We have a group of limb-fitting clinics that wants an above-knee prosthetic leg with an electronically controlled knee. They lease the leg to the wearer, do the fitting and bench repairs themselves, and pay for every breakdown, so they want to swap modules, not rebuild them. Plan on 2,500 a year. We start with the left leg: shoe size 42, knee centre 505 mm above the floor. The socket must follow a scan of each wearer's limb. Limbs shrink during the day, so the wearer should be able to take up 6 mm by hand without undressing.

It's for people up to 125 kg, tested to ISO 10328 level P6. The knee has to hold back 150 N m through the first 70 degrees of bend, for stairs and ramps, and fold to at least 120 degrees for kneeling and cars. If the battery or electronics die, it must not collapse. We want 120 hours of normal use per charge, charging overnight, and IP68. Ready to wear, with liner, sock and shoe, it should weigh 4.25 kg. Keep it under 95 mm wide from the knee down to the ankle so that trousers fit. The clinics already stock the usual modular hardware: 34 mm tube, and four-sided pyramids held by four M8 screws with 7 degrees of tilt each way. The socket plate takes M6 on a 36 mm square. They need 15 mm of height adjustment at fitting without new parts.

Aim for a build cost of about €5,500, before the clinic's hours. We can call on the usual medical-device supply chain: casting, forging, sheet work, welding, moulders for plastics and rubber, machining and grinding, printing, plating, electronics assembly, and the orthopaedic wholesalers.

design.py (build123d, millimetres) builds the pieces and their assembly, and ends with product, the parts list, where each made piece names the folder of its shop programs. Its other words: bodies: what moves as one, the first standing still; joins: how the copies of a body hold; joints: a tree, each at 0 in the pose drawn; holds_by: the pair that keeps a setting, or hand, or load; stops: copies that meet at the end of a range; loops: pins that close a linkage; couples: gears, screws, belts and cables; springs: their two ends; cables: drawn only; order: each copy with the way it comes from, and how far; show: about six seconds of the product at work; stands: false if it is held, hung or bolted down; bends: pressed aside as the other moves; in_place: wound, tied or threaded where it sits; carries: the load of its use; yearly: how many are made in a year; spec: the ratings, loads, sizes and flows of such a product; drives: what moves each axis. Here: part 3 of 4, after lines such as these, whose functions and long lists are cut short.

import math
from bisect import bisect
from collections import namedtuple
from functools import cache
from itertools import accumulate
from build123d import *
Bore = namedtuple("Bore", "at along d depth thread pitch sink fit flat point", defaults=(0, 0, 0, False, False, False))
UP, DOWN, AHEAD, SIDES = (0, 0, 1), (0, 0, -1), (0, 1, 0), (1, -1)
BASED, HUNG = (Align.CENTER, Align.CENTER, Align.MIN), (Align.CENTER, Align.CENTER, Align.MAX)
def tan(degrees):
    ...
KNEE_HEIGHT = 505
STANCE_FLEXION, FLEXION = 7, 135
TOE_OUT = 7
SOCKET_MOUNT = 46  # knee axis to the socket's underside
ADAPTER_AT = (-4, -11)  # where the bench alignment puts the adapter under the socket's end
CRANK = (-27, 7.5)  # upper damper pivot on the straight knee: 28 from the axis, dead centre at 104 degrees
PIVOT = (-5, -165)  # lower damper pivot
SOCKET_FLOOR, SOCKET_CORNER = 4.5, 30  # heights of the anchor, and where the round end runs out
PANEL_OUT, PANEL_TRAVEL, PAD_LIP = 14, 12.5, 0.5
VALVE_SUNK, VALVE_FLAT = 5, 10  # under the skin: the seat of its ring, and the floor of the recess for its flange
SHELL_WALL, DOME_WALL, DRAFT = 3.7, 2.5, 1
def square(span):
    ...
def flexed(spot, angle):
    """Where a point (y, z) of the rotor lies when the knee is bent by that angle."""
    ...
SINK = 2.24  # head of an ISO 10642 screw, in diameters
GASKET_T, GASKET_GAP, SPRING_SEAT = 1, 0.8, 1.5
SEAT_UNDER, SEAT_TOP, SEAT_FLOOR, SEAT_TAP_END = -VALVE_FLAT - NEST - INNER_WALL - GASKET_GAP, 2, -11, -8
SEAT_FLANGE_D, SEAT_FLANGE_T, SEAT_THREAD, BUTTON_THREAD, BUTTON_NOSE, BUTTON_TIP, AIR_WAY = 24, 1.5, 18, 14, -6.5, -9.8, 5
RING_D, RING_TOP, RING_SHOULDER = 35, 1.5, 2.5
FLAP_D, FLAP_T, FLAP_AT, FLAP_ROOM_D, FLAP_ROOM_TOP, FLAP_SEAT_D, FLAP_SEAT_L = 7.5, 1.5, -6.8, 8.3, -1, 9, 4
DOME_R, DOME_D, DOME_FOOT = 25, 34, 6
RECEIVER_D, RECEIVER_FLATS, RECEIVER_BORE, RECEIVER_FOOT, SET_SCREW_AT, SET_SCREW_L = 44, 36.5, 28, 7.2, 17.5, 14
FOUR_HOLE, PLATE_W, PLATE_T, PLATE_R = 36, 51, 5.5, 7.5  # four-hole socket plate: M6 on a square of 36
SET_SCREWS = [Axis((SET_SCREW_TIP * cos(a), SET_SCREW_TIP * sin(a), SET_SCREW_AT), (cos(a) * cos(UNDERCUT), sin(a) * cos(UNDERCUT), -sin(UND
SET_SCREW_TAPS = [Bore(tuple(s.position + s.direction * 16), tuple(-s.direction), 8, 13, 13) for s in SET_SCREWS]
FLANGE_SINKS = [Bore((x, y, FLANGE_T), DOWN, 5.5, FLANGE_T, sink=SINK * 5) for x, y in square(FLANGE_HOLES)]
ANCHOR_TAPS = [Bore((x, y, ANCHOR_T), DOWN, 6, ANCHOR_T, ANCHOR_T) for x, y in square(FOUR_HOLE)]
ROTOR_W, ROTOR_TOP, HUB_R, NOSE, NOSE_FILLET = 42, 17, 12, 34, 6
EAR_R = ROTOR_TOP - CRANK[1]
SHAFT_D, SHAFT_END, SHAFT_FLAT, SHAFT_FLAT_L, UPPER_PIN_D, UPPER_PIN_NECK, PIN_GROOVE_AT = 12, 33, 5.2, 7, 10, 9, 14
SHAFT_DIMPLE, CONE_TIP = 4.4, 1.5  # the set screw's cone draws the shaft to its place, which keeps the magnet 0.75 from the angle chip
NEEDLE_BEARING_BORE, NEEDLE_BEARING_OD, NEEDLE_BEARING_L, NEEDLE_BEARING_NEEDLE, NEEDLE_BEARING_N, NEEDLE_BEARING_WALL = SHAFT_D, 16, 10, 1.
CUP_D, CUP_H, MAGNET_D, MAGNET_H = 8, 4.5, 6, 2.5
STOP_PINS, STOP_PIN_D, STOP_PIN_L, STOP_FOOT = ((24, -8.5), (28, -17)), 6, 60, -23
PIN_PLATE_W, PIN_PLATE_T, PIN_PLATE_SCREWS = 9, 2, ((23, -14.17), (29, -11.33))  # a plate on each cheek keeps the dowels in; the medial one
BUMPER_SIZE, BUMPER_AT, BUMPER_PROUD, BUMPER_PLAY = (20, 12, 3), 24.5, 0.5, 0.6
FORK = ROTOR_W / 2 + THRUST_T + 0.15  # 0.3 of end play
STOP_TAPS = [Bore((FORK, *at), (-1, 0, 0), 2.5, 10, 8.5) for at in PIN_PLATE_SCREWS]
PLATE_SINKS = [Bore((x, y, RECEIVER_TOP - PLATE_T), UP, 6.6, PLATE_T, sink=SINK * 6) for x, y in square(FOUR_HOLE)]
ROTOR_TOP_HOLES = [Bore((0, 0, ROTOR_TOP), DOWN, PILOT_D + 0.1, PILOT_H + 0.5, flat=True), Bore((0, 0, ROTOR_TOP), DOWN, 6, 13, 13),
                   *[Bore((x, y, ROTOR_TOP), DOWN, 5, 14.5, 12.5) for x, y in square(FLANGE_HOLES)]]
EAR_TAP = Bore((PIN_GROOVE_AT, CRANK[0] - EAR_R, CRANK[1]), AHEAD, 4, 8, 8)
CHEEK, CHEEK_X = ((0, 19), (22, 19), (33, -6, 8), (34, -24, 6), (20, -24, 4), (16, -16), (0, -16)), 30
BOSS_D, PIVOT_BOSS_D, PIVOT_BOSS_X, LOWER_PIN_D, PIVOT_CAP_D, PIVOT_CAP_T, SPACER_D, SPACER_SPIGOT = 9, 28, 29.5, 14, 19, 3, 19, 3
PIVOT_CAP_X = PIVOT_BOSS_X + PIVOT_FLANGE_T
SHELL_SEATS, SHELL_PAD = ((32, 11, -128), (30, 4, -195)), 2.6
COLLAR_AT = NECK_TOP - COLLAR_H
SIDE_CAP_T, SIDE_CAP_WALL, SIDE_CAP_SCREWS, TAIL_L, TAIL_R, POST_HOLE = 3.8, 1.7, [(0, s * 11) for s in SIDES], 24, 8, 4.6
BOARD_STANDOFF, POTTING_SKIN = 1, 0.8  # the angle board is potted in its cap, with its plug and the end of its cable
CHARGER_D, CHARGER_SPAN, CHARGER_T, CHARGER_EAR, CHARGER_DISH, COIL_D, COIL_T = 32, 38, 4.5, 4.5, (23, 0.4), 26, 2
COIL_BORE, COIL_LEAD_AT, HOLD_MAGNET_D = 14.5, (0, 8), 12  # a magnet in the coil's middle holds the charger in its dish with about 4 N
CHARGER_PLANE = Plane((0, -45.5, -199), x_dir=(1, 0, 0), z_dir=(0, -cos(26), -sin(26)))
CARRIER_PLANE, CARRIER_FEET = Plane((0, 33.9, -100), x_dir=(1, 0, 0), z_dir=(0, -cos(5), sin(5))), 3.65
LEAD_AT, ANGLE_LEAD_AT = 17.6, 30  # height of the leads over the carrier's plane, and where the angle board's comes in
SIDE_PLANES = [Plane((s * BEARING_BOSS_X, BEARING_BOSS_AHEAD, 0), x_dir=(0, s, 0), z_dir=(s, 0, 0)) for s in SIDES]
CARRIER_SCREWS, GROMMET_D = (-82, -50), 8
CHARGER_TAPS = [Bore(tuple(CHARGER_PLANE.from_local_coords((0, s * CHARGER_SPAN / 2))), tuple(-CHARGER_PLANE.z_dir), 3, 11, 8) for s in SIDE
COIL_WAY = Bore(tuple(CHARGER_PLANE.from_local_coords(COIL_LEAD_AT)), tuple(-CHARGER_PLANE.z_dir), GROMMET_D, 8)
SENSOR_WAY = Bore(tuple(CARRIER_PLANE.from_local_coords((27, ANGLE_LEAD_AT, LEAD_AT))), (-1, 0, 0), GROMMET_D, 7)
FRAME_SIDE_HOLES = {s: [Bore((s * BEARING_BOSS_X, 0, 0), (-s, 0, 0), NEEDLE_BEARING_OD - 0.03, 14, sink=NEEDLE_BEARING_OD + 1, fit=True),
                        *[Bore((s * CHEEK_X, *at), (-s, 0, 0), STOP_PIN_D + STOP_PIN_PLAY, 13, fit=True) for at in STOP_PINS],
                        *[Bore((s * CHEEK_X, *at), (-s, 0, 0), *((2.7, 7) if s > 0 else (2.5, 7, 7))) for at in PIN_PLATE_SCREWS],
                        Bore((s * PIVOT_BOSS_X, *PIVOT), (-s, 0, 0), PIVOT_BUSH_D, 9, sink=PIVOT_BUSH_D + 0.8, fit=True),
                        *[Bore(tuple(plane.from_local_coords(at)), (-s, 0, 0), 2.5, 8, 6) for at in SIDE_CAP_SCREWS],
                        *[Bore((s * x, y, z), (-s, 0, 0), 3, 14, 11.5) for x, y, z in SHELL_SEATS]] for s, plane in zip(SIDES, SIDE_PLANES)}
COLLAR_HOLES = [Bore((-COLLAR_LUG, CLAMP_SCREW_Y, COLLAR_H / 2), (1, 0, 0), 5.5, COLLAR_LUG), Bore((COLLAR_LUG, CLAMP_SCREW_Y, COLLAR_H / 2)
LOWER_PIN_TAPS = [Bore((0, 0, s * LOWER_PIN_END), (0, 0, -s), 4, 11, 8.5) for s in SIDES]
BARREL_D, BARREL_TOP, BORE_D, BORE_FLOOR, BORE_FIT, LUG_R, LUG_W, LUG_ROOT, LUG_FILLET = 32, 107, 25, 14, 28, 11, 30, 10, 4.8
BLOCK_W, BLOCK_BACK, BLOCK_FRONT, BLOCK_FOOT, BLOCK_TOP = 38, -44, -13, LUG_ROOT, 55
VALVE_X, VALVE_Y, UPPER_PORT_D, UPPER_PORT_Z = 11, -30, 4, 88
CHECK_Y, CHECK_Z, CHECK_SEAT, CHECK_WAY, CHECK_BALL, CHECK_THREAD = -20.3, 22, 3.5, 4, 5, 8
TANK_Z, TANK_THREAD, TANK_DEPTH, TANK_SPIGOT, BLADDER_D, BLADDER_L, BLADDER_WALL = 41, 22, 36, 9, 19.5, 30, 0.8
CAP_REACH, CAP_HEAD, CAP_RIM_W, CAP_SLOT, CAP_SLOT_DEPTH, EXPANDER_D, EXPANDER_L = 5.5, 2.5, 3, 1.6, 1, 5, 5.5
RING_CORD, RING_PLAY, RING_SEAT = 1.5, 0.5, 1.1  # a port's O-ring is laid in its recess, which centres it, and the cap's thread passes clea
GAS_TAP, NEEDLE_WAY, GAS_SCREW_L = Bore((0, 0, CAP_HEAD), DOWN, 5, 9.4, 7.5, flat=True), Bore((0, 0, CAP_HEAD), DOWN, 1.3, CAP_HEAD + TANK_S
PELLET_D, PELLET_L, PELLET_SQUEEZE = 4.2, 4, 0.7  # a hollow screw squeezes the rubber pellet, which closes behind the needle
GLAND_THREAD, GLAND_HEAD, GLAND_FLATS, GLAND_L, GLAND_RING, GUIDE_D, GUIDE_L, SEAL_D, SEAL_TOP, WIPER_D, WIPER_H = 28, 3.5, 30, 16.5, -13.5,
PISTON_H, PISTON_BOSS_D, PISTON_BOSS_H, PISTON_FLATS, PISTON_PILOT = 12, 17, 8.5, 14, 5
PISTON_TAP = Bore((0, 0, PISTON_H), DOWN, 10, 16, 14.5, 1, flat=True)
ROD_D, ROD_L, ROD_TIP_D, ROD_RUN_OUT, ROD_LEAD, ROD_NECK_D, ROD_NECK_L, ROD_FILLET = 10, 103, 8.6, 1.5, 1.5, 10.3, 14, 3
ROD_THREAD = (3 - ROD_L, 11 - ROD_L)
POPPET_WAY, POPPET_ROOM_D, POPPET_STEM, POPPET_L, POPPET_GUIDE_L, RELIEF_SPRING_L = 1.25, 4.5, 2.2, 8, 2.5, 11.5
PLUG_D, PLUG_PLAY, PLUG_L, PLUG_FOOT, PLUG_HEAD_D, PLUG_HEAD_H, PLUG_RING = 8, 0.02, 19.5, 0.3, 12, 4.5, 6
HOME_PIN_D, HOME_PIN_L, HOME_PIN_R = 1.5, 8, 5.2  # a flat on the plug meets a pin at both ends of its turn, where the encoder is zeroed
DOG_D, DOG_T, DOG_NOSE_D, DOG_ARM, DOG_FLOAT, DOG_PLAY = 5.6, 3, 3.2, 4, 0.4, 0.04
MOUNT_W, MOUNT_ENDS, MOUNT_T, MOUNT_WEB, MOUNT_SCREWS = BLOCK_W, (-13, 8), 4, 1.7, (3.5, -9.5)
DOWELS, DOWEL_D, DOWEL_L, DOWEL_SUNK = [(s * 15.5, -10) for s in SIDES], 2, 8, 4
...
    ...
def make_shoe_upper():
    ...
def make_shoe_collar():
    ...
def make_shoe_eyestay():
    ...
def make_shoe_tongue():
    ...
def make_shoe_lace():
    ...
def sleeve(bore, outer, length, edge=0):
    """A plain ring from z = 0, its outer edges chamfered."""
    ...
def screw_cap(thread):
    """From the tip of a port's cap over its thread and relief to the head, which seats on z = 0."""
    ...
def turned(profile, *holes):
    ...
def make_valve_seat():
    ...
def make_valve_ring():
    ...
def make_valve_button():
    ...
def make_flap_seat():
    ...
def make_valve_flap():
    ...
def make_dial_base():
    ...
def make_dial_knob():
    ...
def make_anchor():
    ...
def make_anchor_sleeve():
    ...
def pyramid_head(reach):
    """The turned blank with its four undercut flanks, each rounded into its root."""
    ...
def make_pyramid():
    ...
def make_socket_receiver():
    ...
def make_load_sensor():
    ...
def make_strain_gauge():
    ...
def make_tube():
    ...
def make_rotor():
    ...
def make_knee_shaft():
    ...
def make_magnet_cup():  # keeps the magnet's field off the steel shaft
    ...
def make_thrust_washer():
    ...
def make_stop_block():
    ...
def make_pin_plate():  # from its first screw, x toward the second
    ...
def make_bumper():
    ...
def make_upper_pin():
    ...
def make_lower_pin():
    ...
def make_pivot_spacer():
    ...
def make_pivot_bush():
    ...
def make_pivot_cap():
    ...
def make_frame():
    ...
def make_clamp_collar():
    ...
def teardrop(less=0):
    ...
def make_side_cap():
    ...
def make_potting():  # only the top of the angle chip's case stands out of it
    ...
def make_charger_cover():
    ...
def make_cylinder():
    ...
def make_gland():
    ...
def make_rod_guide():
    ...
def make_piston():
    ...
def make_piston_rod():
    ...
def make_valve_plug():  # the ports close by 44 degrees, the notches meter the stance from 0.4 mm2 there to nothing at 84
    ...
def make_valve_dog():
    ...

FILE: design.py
def make_relief_poppet():  # its cone rests on the seat's edge at z = 0
    stem, guide, neck = POPPET_STEM / 2, POPPET_ROOM_D / 2 - 0.05, POPPET_L - POPPET_GUIDE_L
    return turned([(0, -0.4), (POPPET_WAY / 2 - 0.4, -0.4), (stem, stem - POPPET_WAY / 2), (stem, neck), (guide - 0.3, neck), (guide, neck + 0.3), (guide, POPPET_L), (0, POPPET_L)])


def slotted_cap(profile, *holes):
    with BuildPart() as cap:
        revolve(half_section(profile), Axis.Z)
        with Locations((0, 0, CAP_HEAD)):
            Box(CAP_SLOT, 40, 2 * CAP_SLOT_DEPTH, mode=Mode.SUBTRACT)
        drill(*holes)
    return cap.part


CHECK_CAP = [(0, SPRING_SEAT - CAP_REACH), (CHECK_SPRING.outer / 2 + 0.1, SPRING_SEAT - CAP_REACH), (CHECK_SPRING.outer / 2 + 0.1, -CAP_REACH), *screw_cap(CHECK_THREAD)]
TANK_CAP = [(0, -TANK_SPIGOT), (BLADDER_D / 2 - BLADDER_WALL - 0.4, -TANK_SPIGOT), (BLADDER_D / 2 - BLADDER_WALL, 0.6 - TANK_SPIGOT),
            (BLADDER_D / 2 - BLADDER_WALL, -CAP_REACH), *screw_cap(TANK_THREAD)]


def make_check_cap():
    return slotted_cap(CHECK_CAP)


def make_reservoir_cap():
    return slotted_cap(TANK_CAP, GAS_TAP, NEEDLE_WAY)


def make_bladder():
    r, w = BLADDER_D / 2, BLADDER_WALL
    return turned([(0, -BLADDER_L), (r, -BLADDER_L, 4), (r, 0), (r - w, 0), (r - w, w - BLADDER_L, 4 - w), (0, w - BLADDER_L)])


def mount_outline():
    return outline([(s * MOUNT_W / 2, MOUNT_ENDS[end], 2) for s, end in ((-1, 0), (1, 0), (1, 1), (-1, 1))])


def make_plug_keeper():
    with BuildPart() as keeper:
        extrude(mount_outline(), KEEPER_T)
        drill(*KEEPER_HOLES)
    return keeper.part


def make_motor_mount():
    with BuildPart() as mount:
        extrude(mount_outline(), -MOUNT_T)
        drill(*MOUNT_HOLES)
    return mount.part


def motor_outline(grow):
    with BuildSketch() as sketch:
        RectangleRounded(MOTOR_W + 2 * grow, MOTOR_H + 2 * grow, grow + 0.5)
    return sketch.sketch


def motor_cups(wall=0):
    """The rooms for both motors and their encoders' magnets, grown by a wall."""
    with BuildPart() as cups:
        for side in SIDES:
            extrude(Pos(side * VALVE_X, 0) * motor_outline(MOTOR_CUP_PLAY + wall), MOTOR_CUP_DEPTH + wall, dir=DOWN, taper=DRAFT)
            with Locations((side * VALVE_X, 0, -MOTOR_CUP_DEPTH)):
                Cone(4.2 + wall, 4.5 + wall, MOTOR_L + 0.4 + wall - MOTOR_CUP_DEPTH, align=HUNG)
    return cups.part


def motor_housing_casting():
    (width, depth, thick), (rib, reach), (recess, deep) = MOTOR_FLANGE, MOTOR_RIB, MOTOR_RING_SEAT
    with BuildPart() as housing:
        with BuildSketch():
            with Locations((0, MOUNT_ENDS[0] + depth / 2)):
                RectangleRounded(width, depth, 3)
        extrude(amount=-thick)
        add(motor_cups(MOTOR_CUP_WALL))
        with BuildSketch():  # a rib on each cup takes the lead's seal
            with Locations(*[(s * VALVE_X, reach / 2) for s in SIDES]):
                RectangleRounded(rib, reach, 1.5)
        extrude(amount=MOTOR_CUP_DEPTH + MOTOR_CUP_WALL, dir=DOWN, taper=DRAFT)
        add(motor_cups(), mode=Mode.SUBTRACT)
        for side in SIDES:
            extrude(Pos(side * VALVE_X, 0) * motor_outline(recess), -deep, mode=Mode.SUBTRACT)
        drill(*[Bore((0, y, 0), DOWN, 3.4, thick) for y in MOUNT_SCREWS])
    return housing.part


def make_motor_housing():
    with BuildPart() as housing:
        add(motor_housing_casting())
        drill(*MOTOR_LEAD_HOLES)
    return housing.part


def laid_ring(sketch, cord):
    """An O-ring laid round an outline."""
    way = sketch.faces()[0].outer_wire()
    with BuildPart() as seal:
        with BuildSketch(Plane(way @ 0, z_dir=way % 0)):
            Circle(cord / 2)
        sweep(path=way)
    return seal.part


def make_motor_seal():
    return laid_ring(motor_outline(MOTOR_RING_AT), MOTOR_RING_CORD)


def make_lead_seal():
    bore, rib, root = LEAD_D / 2, LEAD_SEAL_D / 2 + 0.12, LEAD_SEAL_D / 2 - 0.1
    return turned([(bore, -LEAD_SEAL_L), (root, -LEAD_SEAL_L), (rib, 0.5 - LEAD_SEAL_L), (rib, 0), (rib + 0.3, 0), (rib + 0.3, 0.6), (bore, 0.6)])


def coil_spring(spring):
    return turned(sleeve(spring.outer - 2 * spring.wire, spring.outer, spring.fitted_length))


def make_extension_spring():
    return coil_spring(EXTENSION_SPRING)


def make_check_spring():
    return coil_spring(CHECK_SPRING)


def make_relief_spring():
    return coil_spring(RELIEF_SPRING)


def make_flap_spring():
    return coil_spring(FLAP_SPRING)


def make_motor():
    end, top = -MOTOR_GEARS - MOTOR_CAN, (Align.CENTER, Align.CENTER, Align.MAX)
    with BuildPart() as motor:
        Box(MOTOR_W, MOTOR_H, 1.5, align=top)  # gearbox plates, posts and a middle gear
        with Locations((0, 0, 1 - MOTOR_GEARS), (0, 0, end - 2)):
            Box(MOTOR_W, MOTOR_H, 1, align=top)
        with Locations(*[(s * (MOTOR_W / 2 - 1.1), s * (1.1 - MOTOR_H / 2), -0.5) for s in SIDES]):
            Cylinder(1, MOTOR_GEARS - 1, align=top)
        with Locations((-1.8, -1.8, 0.8 - MOTOR_GEARS)):
            Cylinder(2.9, 3.2, align=BASED)
        Cylinder(2, 0.8, align=BASED)
        Cylinder(MOTOR_SHAFT / 2 + 0.03, 4, mode=Mode.SUBTRACT)
        with GridLocations(MOTOR_SCREWS, 0, 2, 1):
            Cylinder(0.8, 4, mode=Mode.SUBTRACT)
        with BuildSketch(Plane.XY.offset(-MOTOR_GEARS)):
            Circle(MOTOR_W / 2)
            Rectangle(MOTOR_W + 1, MOTOR_H, mode=Mode.INTERSECT)
        extrude(amount=-MOTOR_CAN)
        with Locations((-4, 0, end), (4, 0, end)):  # terminals, rear shaft and the encoder's magnet
            Box(0.4, 1.8, 3, align=top)
        with Locations((0, 0, -MOTOR_L)):
            Cylinder(0.5, MOTOR_L + end, align=BASED)
            Cylinder(3.8, 3, align=BASED)
    return motor.part


def make_motor_shaft():
    with BuildPart() as shaft:
        with Locations((0, 0, -4.5)):
            Cylinder(MOTOR_SHAFT / 2, MOTOR_SHAFT_L + 4.5, align=BASED)
            Cylinder(3.5, 2.8, align=BASED)  # last gear
        with Locations((0, MOTOR_FLAT + MOTOR_SHAFT / 2, 1)):
            Box(MOTOR_SHAFT, MOTOR_SHAFT, MOTOR_SHAFT_L, align=BASED, mode=Mode.SUBTRACT)
    return shaft.part


def make_rod_seal():
    a, b = ROD_D / 2, SEAL_D / 2
    return turned([(a + 0.3, 0), (b - 0.3, 0), (b - 0.2, 2), (b, 4.1), (b - 0.5, 5), (b - 1.2, 5), ((a + b) / 2, 2.8), (a + 1.2, 5), (a + 0.5, 5), (a - 0.03, 4.1), (a + 0.2, 2)])


def make_wiper():
    a, b = ROD_D / 2, WIPER_D / 2 + 0.045
    return turned([(a + 0.4, 0), (b, 0), (b, WIPER_H), (a + 1, WIPER_H), (a + 0.4, WIPER_H + 1), (a - 0.03, WIPER_H + 1), (a + 0.4, 1.5)])


# ---------------------------------------------------------------- Electronics
def carrier_inserts():
    """The mouths of the two inserts, in the carrier's coordinates."""
    return [Vector(0, CARRIER_PLANE.to_local_coords(Vector(hole.at)).Y, -CARRIER_FEET) for hole in CARRIER_SINKS]


def carrier_outline(z, less=0):
    low, high = CARRIER_ENDS
    with BuildSketch(Plane.XY.offset(z)) as sketch:
        with Locations((0, (low + high) / 2)):
            RectangleRounded(CARRIER_W - 2 * less, high - low - 2 * less, CARRIER_R - less)
    return sketch.sketch


def carrier_room():
    with BuildPart() as room:
        extrude(carrier_outline(CARRIER_RIM, CARRIER_WALL), CARRIER_RIM - CARRIER_T, dir=DOWN, taper=CARRIER_DRAFT)
        fillet(room.faces().sort_by(Axis.Z)[0].edges(), 1)
    return room.part


def board_screw_holes():
    return [Bore((0, BOARD_AT[1] + y, BOARD_AT[2]), DOWN, 1.7, 5.4) for y in BOARD_SCREWS]


def make_carrier():
    (_, middle, bed), (lip, gland), (wide, long, _) = BOARD_AT, LID_GLAND, RESERVE_SIZE
    with BuildPart() as carrier:
        extrude(carrier_outline(CARRIER_RIM), CARRIER_RIM, dir=DOWN, taper=CARRIER_DRAFT)
        fillet(carrier.faces().sort_by(Axis.Z)[0].edges(), CARRIER_EDGE)
        with Locations(RESERVE_AT[:2]):
            Box(wide + 3.4, long + 3.4, 1.2 - RESERVE_AT[2], align=HUNG)
        with Locations(*carrier_inserts()):  # feet on the frame's front wall
            Cone(3.5, 3.7, CARRIER_FEET, align=BASED)
        with Locations(*[hole.at[:2] for hole in board_screw_holes()]):  # the screws' holes are blind
            Cone(2.2, 2.4, CARRIER_FEET - 0.25, align=HUNG)
        add(carrier_room(), mode=Mode.SUBTRACT)
        extrude(carrier_outline(CARRIER_RIM, lip), -gland, mode=Mode.SUBTRACT)
        extrude(carrier_outline(CARRIER_RIM, lip - LID_LEAD_IN * tan(20)), LID_LEAD_IN, dir=DOWN, taper=20, mode=Mode.SUBTRACT)
        with Locations(RESERVE_AT):  # pocket for the reserve capacitor, which lies under the board
            Box(wide + 1, long + 1, bed, align=BASED, mode=Mode.SUBTRACT)
        with Locations(*[(s * (BOARD_W / 2 - 0.25), middle, CARRIER_T) for s in SIDES]):  # rails and posts under the board
            Box(2, BOARD_L - 6, bed - CARRIER_T, align=BASED)
        with Locations(*[(0, middle + y, 0) for y in BOARD_SCREWS], *[(p.X, p.Y, -0.8) for p in carrier_inserts()]):
            Cylinder(2.8, bed, align=BASED)
        with BuildSketch(Plane.XY.offset(CARRIER_T)):  # walls, fence and lid shut the cell in, with room to swell
            with Locations((0, CELL_FOOT + CELL_SIZE[1] + CELL_PLAY + CELL_FENCE[1] / 2)):
                Rectangle(*CELL_FENCE[:2])
        extrude(amount=CELL_FENCE[2], taper=DRAFT)
        drill(*board_screw_holes(), *[Bore(mouth, UP, 4, 4.6) for mouth in carrier_inserts()])
    return carrier.part


def make_lid_seal():
    return laid_ring(carrier_outline(0, (LID_GLAND[0] + LID_SKIRT[0]) / 2), LID_RING_CORD)


def barrel_hollow(wall=0):
    """The room that the barrel of the fully bent knee takes from the lid, grown by a wall."""
    r, top = BARREL_D / 2 + BARREL_PLAY + wall, BARREL_TOP + GLAND_HEAD + 1
    hollow = turned([(0, 2), (r - 4.5, 2), (r, LUG_ROOT - 2, 4 + wall), (r, top + wall / 2, 2 + wall), (r - 13, top + 9 + wall), (0, top + 9 + wall)])
    return CARRIER_PLANE.location.inverse() * Pos(0, *PIVOT) * Rot(FOLDED_LEAN, 0, 0) * Rot(0, 0, -90) * hollow


def lid_wells(wall=0):
    """The wells for the lid's screws, grown by a wall; at the full wall they stand on the board."""
    _, middle, bed = BOARD_AT
    with BuildPart() as wells:
        with Locations(*[(0, middle + y, bed + BOARD_T + LID_POST_H * (1 - wall / LID_T)) for y in BOARD_SCREWS]):
            Cone(LID_WELL_D / 2 + wall * 0.85, LID_WELL_D / 2 + wall * 0.85 + LID_TOP * tan(DRAFT), LID_TOP, align=BASED)
    return wells.part


def lid_room(wall=LID_T, side=LID_SKIRT[1]):
    with BuildPart() as under_roof:
        extrude(carrier_outline(0, -10), LID_TOP - wall)
        add(barrel_hollow(wall), mode=Mode.SUBTRACT)
        fillet(under_roof.faces().sort_by(Axis.Z)[-1].inner_wires()[0].edges(), wall / 2)
    with BuildPart() as room:
        extrude(carrier_outline(0, side - CARRIER_RIM * tan(CARRIER_DRAFT)), LID_TOP - wall, taper=CARRIER_DRAFT)
        split(bisect_by=LID_SLOPE.offset(-wall), keep=Keep.BOTTOM)
        fillet([edge for edge in room.edges() if edge.bounding_box().min.Z > CARRIER_RIM and edge.distance_to(LID_SLOPE.origin) > 5], wall / 2)
        add(under_roof.part, mode=Mode.INTERSECT)
        add(lid_wells(wall), mode=Mode.SUBTRACT)
    return room.part


def make_carrier_lid():  # hollowed for the barrel and sloped for the rotor of the fully bent knee
    outer, inner, skirt = LID_SKIRT
    with BuildPart() as lid:
        extrude(carrier_outline(CARRIER_RIM), LID_TOP - CARRIER_RIM, taper=CARRIER_DRAFT)
        split(bisect_by=LID_SLOPE, keep=Keep.BOTTOM)
        extrude(carrier_outline(CARRIER_RIM, LID_GLAND[0] + 0.1), -LID_LEAD_IN)  # this shoulder closes the ring's gland
        extrude(carrier_outline(CARRIER_RIM, outer), -skirt)
        extrude(carrier_outline(CARRIER_RIM, inner + 1), BOARD_AT[2] + BOARD_T - CARRIER_RIM)
        add([lid_room(), barrel_hollow(), lid_wells()], mode=Mode.SUBTRACT)
        drill(*LEAD_HOLES, Bore(SOUND_PORT.position + DOWN, UP, SOUND_PORT_D, 3), *[Bore(hole.at, UP, 2.4, BOARD_T + LID_POST_H) for hole in board_screw_holes()])
    return lid.part


def make_membrane():
    with BuildPart() as membrane:
        Cylinder(MEMBRANE_D / 2, MEMBRANE_T, align=(Align.CENTER, Align.CENTER, Align.MAX))
    return membrane.part


def make_main_board():
    with BuildPart() as board:
        with BuildSketch():
            RectangleRounded(BOARD_W, BOARD_L, 2)
            with Locations(*[(0, y) for y in BOARD_SCREWS]):
                Circle(1.35, mode=Mode.SUBTRACT)
        extrude(amount=BOARD_T)
    return board.part


def make_angle_board():
    with BuildPart() as board:
        extrude(teardrop(2), ANGLE_BOARD_T)
        drill(*[Bore((*at, 0), UP, POST_HOLE, ANGLE_BOARD_T) for at in SIDE_CAP_SCREWS])
    return board.part


def make_grommet():
    r = GROMMET_D / 2
    return turned([(2.2, -0.8), (r + 1, -0.8), (r + 1, 0), (r + 0.1, 0), (r + 0.1, 4.4), (r + 0.6, 4.4), (r - 0.5, 5.8), (2.2, 5.8)])


def make_cell():
    with BuildPart() as cell:
        Box(*CELL_SIZE, align=(Align.CENTER, Align.MIN, Align.MIN))
        fillet(cell.edges().filter_by(Axis.Y), 3)
    return cell.part


def make_reserve():
    with BuildPart() as reserve:
        Box(*RESERVE_SIZE, align=BASED)
        fillet(reserve.edges().filter_by(Axis.Y), 1)
        with Locations(*[(s * RESERVE_TAB[0], RESERVE_TAB[1], 1) for s in SIDES]):  # its two tabs
            Box(2, 3, BOARD_AT[2] - RESERVE_AT[2] - 1, align=BASED)
    return reserve.part


def make_latch_plug(pins):  # a JST GH socket with its latching plug
    length = 3.25 + 1.25 * pins
    with BuildPart() as plug:
        Box(4.25, length, 4.2, align=BASED)
        Box(3.2, length - 2, LATCH_PLUG_H, align=BASED)
        with Locations((1.6, 0, 4.2)):
            Box(1, length / 3, 2.6, align=BASED)
    return plug.part


def make_plug(pins):  # a JST SH socket with its keyed plug
    with BuildPart() as plug:
        Box(2.9, pins + 2, PLUG_H - 1.7, align=BASED)
        Box(2.2, pins + 1, PLUG_H, align=BASED)
        with Locations((1.1, 0, PLUG_H)):
            Box(0.8, pins - 1, 3.4, mode=Mode.SUBTRACT)
    return plug.part


# ---------------------------------------------------------------- Foot
def leaf_side(stations, radius):
    """The side view of a leaf, curved to that radius at each station between its ends."""
    radii = [0, *[radius] * (len(stations) - 2), 0]
    low, high = ([(y, z + k * t, r) for (y, z, t), r in zip(stations, radii)] for k in (0, 1))
    return outline(low + high[::-1], Plane.YZ)


def make_keel():
    with BuildPart() as keel:
        extrude(leaf_side(KEEL, KEEL_R), KEEL_W, both=True)
        extrude(mirrored(KEEL_PLAN), 100, mode=Mode.INTERSECT)
    return keel.part


def make_sole_leaf():
    with BuildPart() as leaf:
        extrude(leaf_side(SOLE_LEAF, SOLE_LEAF_R), LEAF_W, both=True)
        extrude(mirrored(SOLE_LEAF_PLAN), 100, mode=Mode.INTERSECT)
    return leaf.part


def make_heel_bumper():
    with BuildPart() as wedge:
        extrude(outline(HEEL_WEDGE, Plane.YZ), HEEL_W / 2, both=True)
    return wedge.part


def make_foot_adapter():
    with BuildPart() as adapter:
        extrude(outline(ADAPTER_SIDE, Plane.YZ), ADAPTER_W / 2, both=True)
        with Locations((0, 0, ADAPTER_H)):
            add(pyramid_head(DOME_D / 2 + 0.5))
    return adapter.part


# ---------------------------------------------------------------- Standard parts
def socket_screw(head, d, length, key, top=0, tip=None):
    end = (tip or 0.8 * d) / 2
    with BuildPart() as screw:
        revolve(half_section([(0, -length), (end, -length), (d / 2, d / 2 - end - length), *head, (0, top)]), Axis.Z)
        with BuildSketch(Plane.XY.offset(top)):
            RegularPolygon(key / 2, 6, major_radius=False)
        extrude(amount=-0.45 * d, mode=Mode.SUBTRACT)
    return screw.part


@cache
def make_sunk_screw(d, length):
    return socket_screw([(d / 2, (1 - SINK) * d / 2), (SINK * d / 2, 0)], d, length, {2.5: 1.5, 3: 2, 4: 2.5, 5: 3, 6: 4}[d])


@cache
def make_cap_screw(d, length):
    head, key = {1.6: (3, 1.5), 3: (5.5, 2.5), 5: (8.5, 4)}[d]
    return socket_screw([(d / 2, 0), (head / 2, 0), (head / 2, d)], d, length, key, d)


@cache
def make_set_screw(d, length):
    return socket_screw([(d / 2, 0)], d, length, d / 2)


def make_cone_screw(d, length):
    return socket_screw([(d / 2, 0)], d, length, d / 2, tip=CONE_TIP)


def make_gas_screw():
    with BuildPart() as screw:
        add(make_set_screw(GAS_TAP.d, GAS_SCREW_L))
        drill(Bore((0, 0, 0), DOWN, NEEDLE_WAY.d, GAS_SCREW_L))
    return screw.part


def make_board_screw():
    with BuildPart() as screw:
        revolve(half_section([(0, -9.5), (0.2, -9.5), (1.1, -7.7), (1.1, 0), (2.1, 0), (2.1, 1.8, 0.8), (0, 1.8)]), Axis.Z)
        with Locations(Pos(0, 0, 1.8), Pos(0, 0, 1.8) * Rot(0, 0, 90)):
            Box(2, 0.5, 1.8, mode=Mode.SUBTRACT)
    return screw.part


@cache
def make_o_ring(bore, cord):
    with BuildPart() as seal:
        Torus((bore + cord) / 2, cord / 2)
    return seal.part


def make_ball():
    with BuildPart() as ball:
        Sphere(CHECK_BALL / 2)
    return ball.part


def make_needle_bearing_cup():
    with BuildPart() as cup:
        Cylinder(NEEDLE_BEARING_OD / 2, NEEDLE_BEARING_L)
        fillet(cup.edges().filter_by(GeomType.CIRCLE), 0.8 * NEEDLE_BEARING_WALL)  # drawn and rolled over
        Cylinder(NEEDLE_BEARING_OD / 2 - NEEDLE_BEARING_WALL, NEEDLE_BEARING_L - 2 * NEEDLE_BEARING_WALL, mode=Mode.SUBTRACT)
        Cylinder(NEEDLE_BEARING_BORE / 2 + 0.2 * NEEDLE_BEARING_NEEDLE, NEEDLE_BEARING_L, mode=Mode.SUBTRACT)  # the lips keep the cage in
    return Pos(0, 0, NEEDLE_BEARING_L / 2) * cup.part


def make_needle_bearing_needles():
    middle, room = (NEEDLE_BEARING_BORE + NEEDLE_BEARING_NEEDLE) / 2, NEEDLE_BEARING_L - 2 * NEEDLE_BEARING_WALL
    with BuildPart() as needles:
        Cylinder(middle + 0.25 * NEEDLE_BEARING_NEEDLE, room - 0.2)  # the cage
        Cylinder(middle - 0.2 * NEEDLE_BEARING_NEEDLE, room, mode=Mode.SUBTRACT)
        with PolarLocations(middle, NEEDLE_BEARING_N):
            Cylinder(NEEDLE_BEARING_NEEDLE / 2 - 0.01, room - 0.4 * NEEDLE_BEARING_NEEDLE - 0.6)
    return Pos(0, 0, NEEDLE_BEARING_L / 2) * needles.part


# ---------------------------------------------------------------- Places
KNEE = Pos(0, 0, KNEE_HEIGHT)
THIGH = KNEE * Rot(STANCE_FLEXION, 0, 0)
KNEE_PYRAMID = THIGH * Pos(0, 0, ROTOR_TOP)
SOCKET_PLATE = THIGH * Pos(0, 0, SOCKET_MOUNT)
SOCKET = SOCKET_PLATE * Pos(-Vector(ADAPTER_AT))
PANEL = SOCKET * Pos(WINDOW_PLANE.z_dir * PANEL_OUT)
AIR_VALVE, DIAL = SOCKET * VALVE_PLANE.location, SOCKET * DIAL_PLANE.location
ACROSS = Plane.YZ.location
SHAFT = THIGH * ACROSS
DAMPER = KNEE * Pos(0, *PIVOT) * Rot(DAMPER_LEAN, 0, 0)
GLAND, PISTON, EYE = (DAMPER * Pos(0, 0, z) for z in (BARREL_TOP, PISTON_AT, PIN_SPAN))
MOUNT = DAMPER * Pos(0, VALVE_Y, BLOCK_FOOT - KEEPER_T)
VALVES = [MOUNT * Pos(s * VALVE_X, 0, KEEPER_T) * Rot(0, 0, 90) for s in SIDES]
MOTORS = [valve * Pos(0, 0, -KEEPER_T - MOUNT_T) * Rot(0, 0, 90) for valve in VALVES]
MOTOR_HOUSING = MOUNT * Pos(0, 0, -MOUNT_T)
POPPETS = [DAMPER * facing(seat.at, -Vector(seat.along)) for seat in POPPET_SEATS]
CHECKS = [DAMPER * facing((0, CHECK_Y, CHECK_Z), (s, 0, 0)) for s in SIDES]
PORT_CAPS = [*[place * Pos(0, 0, BLOCK_W / 2) for place in CHECKS], *[DAMPER * facing(tap.at, (0, -1, 0)) for tap in FILL_TAPS]]
TANK = DAMPER * facing(BLOCK_TAPS[0].at, (-1, 0, 0))
CARRIER, CHARGER = KNEE * CARRIER_PLANE.location, KNEE * CHARGER_PLANE.location
BOARD = CARRIER * Pos(BOARD_AT)
BOARD_PLUGS = {name: BOARD * Pos(x, y, BOARD_T) for name, (_, x, y) in PLUGS.items()}
ANGLE_BOARD = KNEE * SIDE_PLANES[0].location * Pos(0, 0, BOARD_STANDOFF + ANGLE_BOARD_T) * Rot(0, 180, 0)
ANGLE_PLUG = ANGLE_BOARD * Pos(0, -TAIL_L, ANGLE_BOARD_T) * Rot(0, 0, 90)
DAMPER_PLUG = KNEE * Pos(DAMPER_PLUG_AT)
THERMISTOR_PLUG = KNEE * Pos(THERMISTOR_PLUG_AT)
PIN_PLATES = [facing((s * CHEEK_X, *PIN_PLATE_SCREWS[0]), (s, 0, 0), (0, *(b - a for a, b in zip(*PIN_PLATE_SCREWS)))) for s in SIDES]
FOOT = Rot(0, 0, TOE_OUT)
ANKLE = FOOT * Pos(0, 0, KEEL_HIGH + KEEL_T + ADAPTER_H)


def seated(hole, out=0):
    """The place of the screw for a hole, its head that far out of the mouth."""
    return facing(hole.at, -Vector(hole.along)) * Pos(0, 0, out)


if __name__ == "__main__":
    lead_seal, side_cap, valve_plug, motor, motor_shaft = make_lead_seal(), make_side_cap(), make_valve_plug(), make_motor(), make_motor_shaft()
    outward = lambda x, y=0, z=0: [facing((s * x, y, z), (s, 0, 0)) for s in SIDES]
    assembly = Compound(children=[
        KNEE * make_frame(),  # Frame-1
        *[KNEE * place * make_needle_bearing_cup() for place in outward(FORK + 0.2)],  # Needle cup
        *[THIGH * place * make_needle_bearing_needles() for place in outward(FORK + 0.2)],  # Needles
        KNEE * make_stop_block(),  # Stop block-1
        *[KNEE * Pos(-STOP_PIN_L / 2, *at) * ACROSS * turned(sleeve(0, STOP_PIN_D, STOP_PIN_L, 0.5)) for at in STOP_PINS],  # Stop pin
        *[KNEE * place * make_pin_plate() for place in PIN_PLATES],  # Pin plate
        *[KNEE * Pos(s * ROTOR_W / 4, BUMPER_AT, -BUMPER_SIZE[2] / 2) * make_bumper() for s in SIDES],  # Bumper
        THIGH * make_rotor(),  # Rotor-1
        SHAFT * make_knee_shaft(),  # Knee shaft-1
        THIGH * Pos(0, 0, SHAFT_FLAT + (CONE_TIP - SHAFT_DIMPLE) / 2 + 10) * make_cone_screw(6, 10),  # Shaft set screw-1
        *[THIGH * place * make_thrust_washer() for place in outward(ROTOR_W / 2)],  # Thrust washer
        SHAFT * Pos(0, 0, SHAFT_END - CUP_H) * make_magnet_cup(),  # Magnet cup-1
        SHAFT * Pos(0, 0, SHAFT_END - MAGNET_H) * turned(sleeve(0, MAGNET_D, MAGNET_H)),  # Magnet-1
        THIGH * Pos(0, *CRANK) * ACROSS * make_upper_pin(),  # Upper pin-1
        THIGH * seated(EAR_TAP, 5 - EAR_R + UPPER_PIN_NECK / 2) * make_set_screw(4, 5),  # Pin set screw-1
        KNEE * Pos(0, *PIVOT) * ACROSS * make_lower_pin(),  # Lower pin-1
        *[DAMPER * place * make_pivot_spacer() for place in outward(LUG_W / 2)],  # Pivot spacer
        *[KNEE * place * make_pivot_bush() for place in outward(PIVOT_BOSS_X, *PIVOT)],  # Pivot bush
        *[KNEE * place * make_pivot_cap() for place in outward(PIVOT_CAP_X, *PIVOT)],  # Pivot cap
        *[KNEE * place * make_sunk_screw(4, 10) for place in outward(PIVOT_CAP_X + PIVOT_CAP_T, *PIVOT)],  # Pivot screw

        DAMPER * make_cylinder(),  # Cylinder-1
        *[DAMPER * place * turned(sleeve(LOWER_PIN_D, LOWER_PIN_D + 2, 10, 0.3)) for place in outward(LUG_W / 2 - SPACER_SPIGOT - 10.5)],  # Lower bush

        *[DAMPER * seated(seat, -seat.depth) * turned(sleeve(0, EXPANDER_D + 0.02, EXPANDER_L, 0.3)) for seat in EXPANDER_SEATS],  # Expander plug
        DAMPER * Pos(0, 0, BORE_FLOOR) * make_extension_spring(),  # Extension spring-1
        PISTON * make_piston(),  # Piston-1
        PISTON * Pos(0, 0, PISTON_H / 2) * make_o_ring(20.5, 2.5),  # Piston seal-1
        EYE * make_piston_rod(),  # Piston rod-1
        EYE * Pos(-6, 0, 0) * ACROSS * turned(sleeve(UPPER_PIN_D, UPPER_PIN_D + 2, 12, 0.3)),  # Upper bush-1
        GLAND * make_gland(),  # Gland-1
        GLAND * Pos(0, 0, GLAND_RING) * make_o_ring(23.5, 1.5),  # Gland seal-1
        GLAND * Pos(0, 0, -GLAND_L) * make_rod_guide(),  # Rod guide-1
        GLAND * facing((0, 0, SEAL_TOP), DOWN) * make_rod_seal(),  # Rod seal-1
        GLAND * Pos(0, 0, GLAND_HEAD - WIPER_H) * make_wiper(),  # Wiper-1
        *[place * Pos(0, 0, BALL_AT) * make_ball() for place in CHECKS],  # Check ball
        *[place * Pos(0, 0, BLOCK_W / 2 - CAP_REACH + SPRING_SEAT - CHECK_SPRING.fitted_length) * make_check_spring() for place in CHECKS],  # Check spring
        *[place * make_check_cap() for place in PORT_CAPS],  # Check cap
        *[place * Pos(0, 0, -RING_SEAT / 2) * make_o_ring(CHECK_THREAD + RING_PLAY, RING_CORD) for place in PORT_CAPS],  # Check seal
        *[place * make_relief_poppet() for place in POPPETS],  # Relief poppet
        *[place * Pos(0, 0, POPPET_L) * make_relief_spring() for place in POPPETS],  # Relief spring
        TANK * make_reservoir_cap(),  # Reservoir cap-1
        TANK * Pos(0, 0, -RING_SEAT / 2) * make_o_ring(TANK_THREAD + RING_PLAY, RING_CORD),  # Reservoir seal-1
        TANK * Pos(0, 0, -CAP_REACH) * make_bladder(),  # Bladder-1
        TANK * seated(GAS_TAP, -GAS_TAP.depth) * turned(sleeve(0, PELLET_D, PELLET_L)),  # Gas pellet-1
        TANK * seated(GAS_TAP, GAS_SCREW_L + PELLET_L - PELLET_SQUEEZE - GAS_TAP.depth) * make_gas_screw(),  # Gas screw-1
        DAMPER * facing(THERMISTOR_HOLE.at, UP) * turned(sleeve(0, THERMISTOR_D, THERMISTOR_HOLE.depth, 0.5)),  # Oil thermistor-1
        *[place * valve_plug for place in VALVES],  # Valve plug
        *[place * Pos(0, 0, PLUG_RING) * make_o_ring(6.2, 1) for place in VALVES],  # Stem seal
        *[place * Pos(0, 0, DOG_PLAY) * make_valve_dog() for place in VALVES],  # Valve dog
        *[DAMPER * seated(hole, -DOWEL_SUNK) * turned(sleeve(0, DOWEL_D, DOWEL_L, 0.2)) for hole in DOWEL_SEATS],  # Mount dowel
        MOUNT * make_plug_keeper(),  # Plug keeper-1
        MOUNT * facing((0, KEEPER_SCREW, 0), DOWN) * make_cap_screw(3, 6),  # Keeper screw-1
        MOUNT * make_motor_mount(),  # Motor mount-1
        *[MOUNT * seated(hole, -MOUNT_T) * turned(sleeve(0, HOME_PIN_D, HOME_PIN_L, 0.15)) for hole in HOME_PIN_HOLES],  # Valve stop
        *[MOTOR_HOUSING * facing((0, y, -MOTOR_FLANGE[2]), DOWN) * make_cap_screw(3, 12) for y in MOUNT_SCREWS],  # Mount screw
        *[place * motor for place in MOTORS],  # Valve motor
        *[place * motor_shaft for place in MOTORS],  # Motor shaft
        *[place * Pos(s * MOTOR_SCREWS / 2, 0, MOUNT_WEB) * make_cap_screw(1.6, 3) for place in MOTORS for s in SIDES],  # Motor screw
        MOTOR_HOUSING * make_motor_housing(),  # Motor housing-1
        *[MOTOR_HOUSING * Pos(s * VALVE_X, 0, -MOTOR_RING_SEAT[1] / 2) * make_motor_seal() for s in SIDES],  # Motor seal
        *[place * seated(hole) * lead_seal for place, holes in ((MOTOR_HOUSING, MOTOR_LEAD_HOLES), (CARRIER, LEAD_HOLES)) for hole in holes],  # Lead seal

        CARRIER * make_carrier(),  # Carrier-1
        *[CARRIER * facing(mouth, DOWN) * turned([(r, z - 4) for r, z in sleeve(3, 4, 4)]) for mouth in carrier_inserts()],  # Insert
        *[KNEE * seated(hole) * make_sunk_screw(3, 6) for hole in CARRIER_SINKS],  # Carrier screw
        BOARD * make_main_board(),  # Main board-1
        CARRIER * Pos(RESERVE_AT) * make_reserve(),  # Reserve capacitor-1
        BOARD * Pos(*VIBRATOR_AT, BOARD_T) * turned(sleeve(0, VIBRATOR_D, VIBRATOR_H, 0.3)),  # Vibrator-1
        CARRIER * Pos(0, CELL_FOOT, CARRIER_T) * make_cell(),  # Cell-1
        CARRIER * Pos(0, 0, CARRIER_RIM - (LID_GLAND[1] + LID_LEAD_IN) / 2) * make_lid_seal(),  # Lid seal-1
        CARRIER * make_carrier_lid(),  # Carrier lid-1
        CARRIER * SOUND_PORT * make_membrane(),  # Sound membrane-1
        *[BOARD * Pos(0, y, BOARD_T + LID_POST_H) * turned(sleeve(*LID_WASHER)) for y in BOARD_SCREWS],  # Sealing washer
        *[BOARD * Pos(0, y, BOARD_T + LID_POST_H + LID_WASHER[2]) * make_board_screw() for y in BOARD_SCREWS],  # Board screw
        BOARD_PLUGS["coil"] * make_latch_plug(2),  # Coil plug-1
        BOARD_PLUGS["cell"] * make_latch_plug(3),  # Cell plug-1
        BOARD_PLUGS["angle"] * make_latch_plug(4),  # Four-way plug-1
        BOARD_PLUGS["tube"] * make_latch_plug(6),  # Six-way plug-1
        BOARD_PLUGS["extension"] * make_latch_plug(7),  # Seven-way plug-1
        BOARD_PLUGS["flexion"] * make_latch_plug(8),  # Eight-way plug-1
        ANGLE_PLUG * make_plug(4),  # Angle plug-1
        ANGLE_BOARD * make_angle_board(),  # Angle board-1
        KNEE * SIDE_PLANES[0].location * make_potting(),  # Potting-1
        *[KNEE * plane.location * side_cap for plane in SIDE_PLANES],  # Side cap
        *[KNEE * plane.location * Pos(*at, SIDE_CAP_T) * make_sunk_screw(2.5, 8) for plane in SIDE_PLANES for at in SIDE_CAP_SCREWS],  # Side cap screw
        *[KNEE * facing((CHEEK_X + PIN_PLATE_T, *at), (1, 0, 0)) * make_sunk_screw(2.5, 16) for at in PIN_PLATE_SCREWS],  # Stop screw
        *[KNEE * facing((-CHEEK_X - PIN_PLATE_T, *at), (-1, 0, 0)) * make_sunk_screw(2.5, 8) for at in PIN_PLATE_SCREWS],  # Side cap screw
        *[KNEE * facing(hole.at, hole.along) * make_grommet() for hole in (COIL_WAY, SENSOR_WAY)],  # Grommet
        CHARGER * make_charger_cover(),  # Charger cover-1
        CHARGER * Pos(0, 0, 1) * turned(sleeve(COIL_BORE, COIL_D, COIL_T)),  # Charging coil-1
        CHARGER * Pos(0, 0, 1) * turned(sleeve(0, HOLD_MAGNET_D, COIL_T, 0.15)),  # Charger magnet-1
        DAMPER_PLUG * turned(sleeve(0, DAMPER_PLUG_D, CONNECTOR_L, 1.5)),  # Damper connector-1
        THERMISTOR_PLUG * turned(sleeve(0, CONNECTOR_D, CONNECTOR_L, 1.5)),  # Thermistor connector-1
        *[KNEE * seated(hole, CHARGER_T) * make_sunk_screw(3, 10) for hole in CHARGER_TAPS],  # Cover screw

        KNEE * make_shin_shell(),  # Shin shell-1
        *[KNEE * place * make_sunk_screw(3, 10) for x, y, z in SHELL_SEATS for place in outward(x + SHELL_PAD, y, z)],  # Cover screw
        KNEE * make_front_face(),  # Front face-1

        KNEE * Pos(0, 0, COLLAR_AT) * make_clamp_collar(),  # Clamp collar-1
        KNEE * Pos(0, 0, COLLAR_AT) * seated(COLLAR_HOLES[0]) * make_cap_screw(5, 20),  # Clamp screw-1
        ANKLE * Pos(0, 0, SENSOR_SHOULDER) * make_tube(),  # Tube-1
        ANKLE * make_load_sensor(),  # Load sensor-1
        *[ANKLE * Pos(0, 0, GAUGE_NECK[0] + 2) * Rot(0, 0, 90 * s - 15) * make_strain_gauge() for s in SIDES],  # Strain gauge
        ANKLE * Pos(0, 0, CONNECTOR_AT) * turned(sleeve(0, CONNECTOR_D, CONNECTOR_L, 1.5)),  # Tube connector-1
        KNEE_PYRAMID * make_pyramid(),  # Pyramid-1
        *[KNEE_PYRAMID * seated(hole) * make_sunk_screw(5, 16) for hole in FLANGE_SINKS],  # Pyramid screw
        *[place * facing(s.position + s.direction * SET_SCREW_L, s.direction) * make_set_screw(8, SET_SCREW_L) for place in (KNEE_PYRAMID, ANKLE) for s in SET_SCREWS],  # Alignment screw

        FOOT * Pos(0, 0, KEEL_HIGH + KEEL_T) * make_foot_adapter(),  # Foot adapter-1
        FOOT * make_keel(),  # Keel-1
        FOOT * make_sole_leaf(),  # Sole leaf-1
        FOOT * make_heel_bumper(),  # Heel bumper-1
        FOOT * make_foot_shell(),  # Foot shell-1
        FOOT * make_sock(),  # Sock-1
        FOOT * make_outsole(),  # Sneaker outsole-1
        FOOT * make_midsole(),  # Sneaker midsole-1
        FOOT * make_shoe_upper(),  # Sneaker upper-1
        FOOT * make_shoe_collar(),  # Sneaker collar-1
        FOOT * make_shoe_eyestay(),  # Sneaker eyestay-1
        FOOT * make_shoe_tongue(),  # Sneaker tongue-1
        FOOT * make_shoe_lace(),  # Sneaker lace-1

        KNEE_PYRAMID * make_socket_receiver(),  # Socket receiver-1
        *[KNEE_PYRAMID * seated(hole) * make_sunk_screw(6, 16) for hole in PLATE_SINKS],  # Anchor screw
        SOCKET_PLATE * Pos(0, 0, SOCKET_FLOOR) * make_anchor(),  # Anchor-1
        *[SOCKET_PLATE * Pos(x, y, 0) * make_anchor_sleeve() for x, y in square(FOUR_HOLE)],  # Anchor sleeve
        SOCKET * make_socket_frame(),  # Socket frame-1
        SOCKET * make_inner_socket(),  # Inner socket-1
        SOCKET * make_liner(),  # Liner-1
        PANEL * make_panel(),  # Panel-1
        PANEL * make_pad(),  # Pad-1
        DIAL * make_dial_base(),  # Dial base-1
        DIAL * make_dial_knob(),  # Dial knob-1
        AIR_VALVE * make_valve_seat(),  # Air valve seat-1
        AIR_VALVE * make_valve_ring(),  # Air valve ring-1
        AIR_VALVE * make_valve_button(),  # Air valve cap-1
        AIR_VALVE * Pos(0, 0, SEAT_UNDER - (GASKET_T - GASKET_GAP) / 2) * turned(sleeve(SEAT_THREAD, SEAT_FLANGE_D, GASKET_T)),  # Air valve gasket-1
        AIR_VALVE * Pos(0, 0, (SEAT_FLOOR + BUTTON_TIP) / 2) * make_o_ring(FLAP_SEAT_D, 1.5),  # Air valve seal-1
        AIR_VALVE * Pos(0, 0, FLAP_AT - FLAP_SEAT_L) * make_flap_seat(),  # Flap seat-1
        AIR_VALVE * Pos(0, 0, FLAP_AT) * make_valve_flap(),  # Air valve flap-1
        AIR_VALVE * Pos(0, 0, FLAP_AT + FLAP_T) * make_flap_spring(),  # Flap spring-1
    ])


# ---------------------------------------------------------------- Product
def spot(place, *at):
    return [round(v, 3) for v in (place * Pos(*at or (0, 0, 0))).position]


def way(place, *along):
    return [round(v, 5) for v in (place * Pos(*along or UP)).position - place.position]


def copies(name, *numbers):
    return [f"{name}-{k}" for k in numbers or (1, 2)]


def tapped(*holes):
    return [{"male": False, "d": h.d, "pitch": pitch_of(h), "from": list(h.at), "to": list(Vector(h.at) + Vector(h.along) * h.thread)} for h in holes if h.thread]


def thread(d, pitch, start, end, male=True):
    return {"male": male, "d": d, "pitch": pitch, "from": [0, 0, start], "to": [0, 0, end]}


def made(folder, material, finish, threads=()):
    return {"folder": folder, "material": material, "finish": finish, **({"threads": list(threads)} if threads else {})}


def bought(name, material, finish, grams, **more):
    return {"bought": name, "material": material, "finish": finish, "grams": grams, **more}


def put(names, place=None, along=UP, travel=40):
    return {"put": [names] if isinstance(names, str) else names, **({"from": way(place, *along), "travel": travel} if place else {})}


def both_sides(name, travel=25, medial=(1,), lateral=(2,)):
    return [put(copies(name, *numbers), KNEE, (s, 0, 0), travel) for s, numbers in zip(SIDES, (medial, lateral))]


def close_ports(*numbers):
    return [put(f"Check {name}-{k}", PORT_CAPS[k - 1]) for k in numbers for name in ("seal", "cap")]


def cable(d, finish, *points):
    """A cable through points (body, place, x, y, z); at each it heads from the one before to the one after."""
    spots = [Vector(spot(place, *at)) for _, place, *at in points]
    ways = [((p - spots[max(k - 1, 0)]).normalized() if k else Vector()) + ((spots[k + 1] - p).normalized() if k + 1 < len(spots) else Vector()) for k, p in enumerate(spots)]
    return {"d": d, "finish": finish, "through": [[point[0], list(p), list(w.normalized())] for point, p, w in zip(points, spots, ways)]}


def into_plug(name):
    """From below the carrier's lid through its seal and over the cell to a board plug."""
    x, y = LEAD_LANES[name], BOARD_AT[1] + PLUGS[name][2]
    lane = [*[(CARRIER_ENDS[0] + v, LEAD_AT) for v in (-4, 0, 4)], *[(v, CARRIER_T + CELL_SIZE[2] + 1.3) for v in (CARRIER_ENDS[0] + 20, y - 24, y - 12)]]
    return [*[("shin", CARRIER, x, *at) for at in lane], ("shin", BOARD_PLUGS[name], 0, 0, LATCH_PLUG_H + 0.5)]


def over_rim(x):
    """From inside the tube over its rim to below a seal of the lid."""
    return [("shin", KNEE, k * x, y, z) for k, y, z in ((0.5, 6, -196), (0.65, 7.5, -186), (0.92, 9.4, -179))]


def to_damper_plug(x):
    """From behind the damper's lug down the tube, and round into the connector from below."""
    return [("shin", KNEE, 1.2 * x, -11, -190.5), ("shin", KNEE, x, -6, -197), ("shin", KNEE, 0.8 * x, -6, -220),
            *[("shin", DAMPER_PLUG, x / 4, y, z) for y, z in ((-13, 15), (-13, -2), (-11, -6.5), (-6.5, -8.5), (-2, -6.5), (0, -2), (0, 0))]]


def from_damper_plug(name):
    x = LEAD_LANES[name]
    return [*[("shin", DAMPER_PLUG, x / 8, 0, CONNECTOR_L + z) for z in (0, 8)], *over_rim(x), *into_plug(name)]


def lead_coil(start, end, turns, phase=0):
    steps = round(6 * turns)
    return [("shin", ANKLE, *flexed((LEAD_COIL_R, 0), phase + 60 * k), start + (end - start) * k / steps) for k in range(steps + 1)]


def laced(body, place, places, first=0, last=None, step=9):
    return [(body, place, *p) for p in lace_way(places, step)[first:last]]


ALLOY, TITANIUM, SHAFTING, ROD_STEEL, ACETAL = "aluminium 7075-T6", "titanium grade 2", "hardened shaft steel", "alloy steel 42CrMo4", "acetal (POM)"
STAINLESS, ADAPTER_TITANIUM = "stainless steel 420", "titanium Ti-6Al-4V"  # the adapters' titanium yields at about 830 MPa
BLUE, GREY, BRONZE, BLACK, HARD_COAT = "#0f7fd8 paint", "#3a3b3d rubber", "#85775f paint", "black plastic", "#1d1d20 anodised"
NEEDLE_BEARING, GEAR_MOTOR = "drawn cup needle bearing HK1210, 12 x 16 x 10", "micro metal gear motor N20, 3 V, 100 rpm, encoder"
SPRING_FOOT = "prosthetic foot of glass-fibre leaves with pyramid and heel wedge, size 26, 125 kg, ISO 22675"
LACE_DIAL, SNEAKER = "geared lace dial with ratchet, 32 mm, 10 mm of lace a turn", "sneaker, left, EU size 42"
MAIN_PLUGS = [f"{name} plug-1" for name in ("Coil", "Cell", "Four-way", "Six-way", "Seven-way", "Eight-way")]
STROKE = [math.hypot(*PIVOT) - math.hypot(*CRANK) - PIN_SPAN, math.dist(CRANK, PIVOT) - PIN_SPAN]
DIAL_TURN = 4.5 * 360  # the four crossings give up 45 of lace: the pad meets the inner socket after 5.5 and presses it 7 toward the limb

product = {
    "name": "Above-knee prosthetic leg with a hydraulic microprocessor knee",
    "yearly": 2500,
    "pieces": {
        "Frame": made("frame", "aluminium A356", "#2b2c2e paint", tapped(*FRAME_SIDE_HOLES[1], *FRAME_SIDE_HOLES[-1], *CHARGER_TAPS)),
        "Stop block": made("stop_block", ALLOY, HARD_COAT, tapped(*STOP_TAPS)),
        "Pin plate": made("pin_plate", "stainless steel 304", "stainless steel"),
        "Bumper": made("bumper", "TPU", "black rubber"),
        "Rotor": made("rotor", ALLOY, HARD_COAT, tapped(*ROTOR_TOP_HOLES, EAR_TAP)),
        "Knee shaft": made("knee_shaft", SHAFTING, "ground steel"),
        "Thrust washer": made("thrust_washer", ACETAL, "white plastic"),
        "Magnet cup": made("magnet_cup", "brass C360", "brass"),
        "Upper pin": made("upper_pin", SHAFTING, "chrome"),
        "Lower pin": made("lower_pin", SHAFTING, "chrome", tapped(*LOWER_PIN_TAPS)),
        "Pivot spacer": made("pivot_spacer", "phosphor bronze", "bronze"),
        "Pivot bush": made("pivot_bush", "phosphor bronze", "bronze"),
        "Pivot cap": made("pivot_cap", ALLOY, HARD_COAT),
        "Cylinder": made("cylinder", ALLOY, HARD_COAT, tapped(GLAND_TAP, *BLOCK_FOOT_HOLES, *BLOCK_TAPS, *FILL_TAPS)),
        "Extension spring": made("extension_spring", "spring steel", "steel"),
        "Piston": made("piston", "phosphor bronze", "bronze", [thread(PISTON_TAP.d, PISTON_TAP.pitch, PISTON_H - PISTON_PILOT, PISTON_H - PISTON_TAP.thread, False)]),
        "Piston rod": made("piston_rod", ROD_STEEL, "chrome", [thread(PISTON_TAP.d, PISTON_TAP.pitch, *ROD_THREAD)]),
        "Gland": made("gland", ALLOY, HARD_COAT, [thread(GLAND_THREAD, 1, -6.5, -1.5)]),
        "Rod guide": made("rod_guide", "phosphor bronze", "bronze"),
        "Check spring": made("check_spring", "stainless steel 304", "stainless steel"),
        "Check cap": made("check_cap", "stainless steel 303", "stainless steel", [thread(CHECK_THREAD, 1, -CAP_REACH, -1.5)]),
        "Reservoir cap": made("reservoir_cap", ALLOY, HARD_COAT, [thread(TANK_THREAD, 1, -CAP_REACH, -1.5), *tapped(GAS_TAP)]),
        "Bladder": made("bladder", "rubber NBR", "black rubber"),
        "Relief poppet": made("relief_poppet", "stainless steel 303", "stainless steel"),
        "Relief spring": made("relief_spring", "spring steel", "steel"),
        "Valve plug": made("valve_plug", STAINLESS, "stainless steel"),
        "Valve dog": made("valve_dog", "phosphor bronze", "bronze"),
        "Plug keeper": made("plug_keeper", "stainless steel 304", "stainless steel"),
        "Motor housing": made("motor_housing", "aluminium A380", "#2b2c2e paint"),
        "Motor mount": made("motor_mount", ALLOY, "aluminium"),
        "Carrier": made("carrier", "PBT-GF30", BLACK),
        "Carrier lid": made("carrier_lid", "PBT-GF30", BLACK),
        "Main board": made("main_board", "FR4", "green plastic"),
        "Angle board": made("angle_board", "FR4", "green plastic"),
        "Side cap": made("side_cap", "PBT-GF30", BLACK),
        "Charger cover": made("charger_cover", "PC-ABS", BLACK),
        "Shin shell": made("shin_shell", "TPU", GREY),
        "Front face": made("front_face", "PC-ABS", BRONZE),
        "Clamp collar": made("clamp_collar", ALLOY, "aluminium", tapped(*COLLAR_HOLES)),
        "Tube": made("tube", ALLOY, "aluminium"),
        "Load sensor": made("load_sensor", ADAPTER_TITANIUM, "titanium", tapped(*SET_SCREW_TAPS)),
        "Pyramid": made("pyramid", ADAPTER_TITANIUM, "titanium"),
        "Socket receiver": made("socket_receiver", ADAPTER_TITANIUM, "titanium", tapped(*SET_SCREW_TAPS)),
        "Anchor": made("anchor", TITANIUM, "titanium", tapped(*ANCHOR_TAPS)),
        "Anchor sleeve": made("anchor_sleeve", ALLOY, "aluminium"),
        "Socket frame": made("socket_frame", "PA12", BLUE),
        "Inner socket": made("inner_socket", "LDPE", "#161616 plastic"),
        "Panel": made("panel", "PA12", BLUE),
        "Pad": made("pad", "foam", "#e2c9b0 rubber"),
        "Air valve seat": made("valve_seat", "aluminium 6061-T6", "aluminium", [thread(SEAT_THREAD, 1, -VALVE_SUNK - 2, SEAT_TOP), thread(BUTTON_THREAD, 1, SEAT_TAP_END, SEAT_TOP, False)]),
        "Air valve ring": made("valve_ring", "aluminium 6061-T6", "aluminium", [thread(SEAT_THREAD, 1, -VALVE_SUNK, RING_TOP, False)]),
        "Air valve cap": made("valve_button", "aluminium 6061-T6", "aluminium", [thread(BUTTON_THREAD, 1, BUTTON_NOSE, SEAT_TOP - 1.5)]),
        "Flap seat": made("flap_seat", "aluminium 6061-T6", "aluminium"),
        "Air valve flap": made("valve_flap", "silicone", "white rubber"),
        "Flap spring": made("flap_spring", "stainless steel 304", "stainless steel"),

        "Needle cup": bought(NEEDLE_BEARING, "case-hardened sheet steel", "bright steel", 2.53),
        "Needles": bought(NEEDLE_BEARING, "bearing steel 100Cr6 needles in a steel cage", "bright steel", 2.07),
        "Stop pin": bought("hardened dowel pin 6 m6 x 60, steel, ISO 8734", "hardened steel, 60 HRC", "ground steel", 13.3),
        "Shaft set screw": bought("cone-point set screw M6 x 10, ISO 4027", "steel", "blackened steel", 1.4, threads=[thread(6, 1, -7.5, 0)]),
        "Gas screw": bought("vented socket set screw M5 x 5", "stainless steel", "stainless steel", 0.5, threads=[thread(GAS_TAP.d, pitch_of(GAS_TAP), -GAS_SCREW_L, 0)]),
        "Gas pellet": bought("self-sealing needle-charging pellet for dampers, 4.2 x 4, NBR", "rubber NBR", "black rubber", 0.07),
        "Lower bush": bought("wrapped composite bush 14 x 16 x 10", "mild steel strip with sintered bronze and PTFE lining", "tin-plated steel", 3.5),
        "Upper bush": bought("wrapped composite bush 10 x 12 x 12", "mild steel strip with sintered bronze and PTFE lining", "tin-plated steel", 3.1),
        "Expander plug": bought("hydraulic expander plug 5 x 5.5, 350 bar", "stainless steel", "stainless steel", 0.8),
        "Rod seal": bought("hydraulic rod seal 10 x 18 x 5, polyurethane u-cup, 400 bar", "polyurethane 93 shore a", "blue", 0.8),
        "Wiper": bought("rod wiper 10 x 14 x 2.5, NBR on a steel press-in ring", "rubber NBR", "black rubber", 0.6),
        "Valve motor": bought(GEAR_MOTOR, "steel", "zinc steel", 10.5, threads=tapped(*[Bore((s * MOTOR_SCREWS / 2, 0, 0), DOWN, 1.6, 1.5, 1.5) for s in SIDES])),
        "Motor shaft": bought(GEAR_MOTOR, "steel", "steel", 1.5),
        "Oil thermistor": bought("NTC thermistor 10 k in a sealed sleeve, 2.9 x 6, with its lead", "brass", "brass", 0.3),
        "Vibrator": bought("coin vibration motor 8 x 3, 3 V 0.2 W", "steel", "steel", 0.8),
        "Cell": bought("lithium pouch cell 103450, 3.7 V, 2 Ah, 10 x 34 x 52, with protection board and thermistor", "cell in aluminium foil", "aluminium", 35),
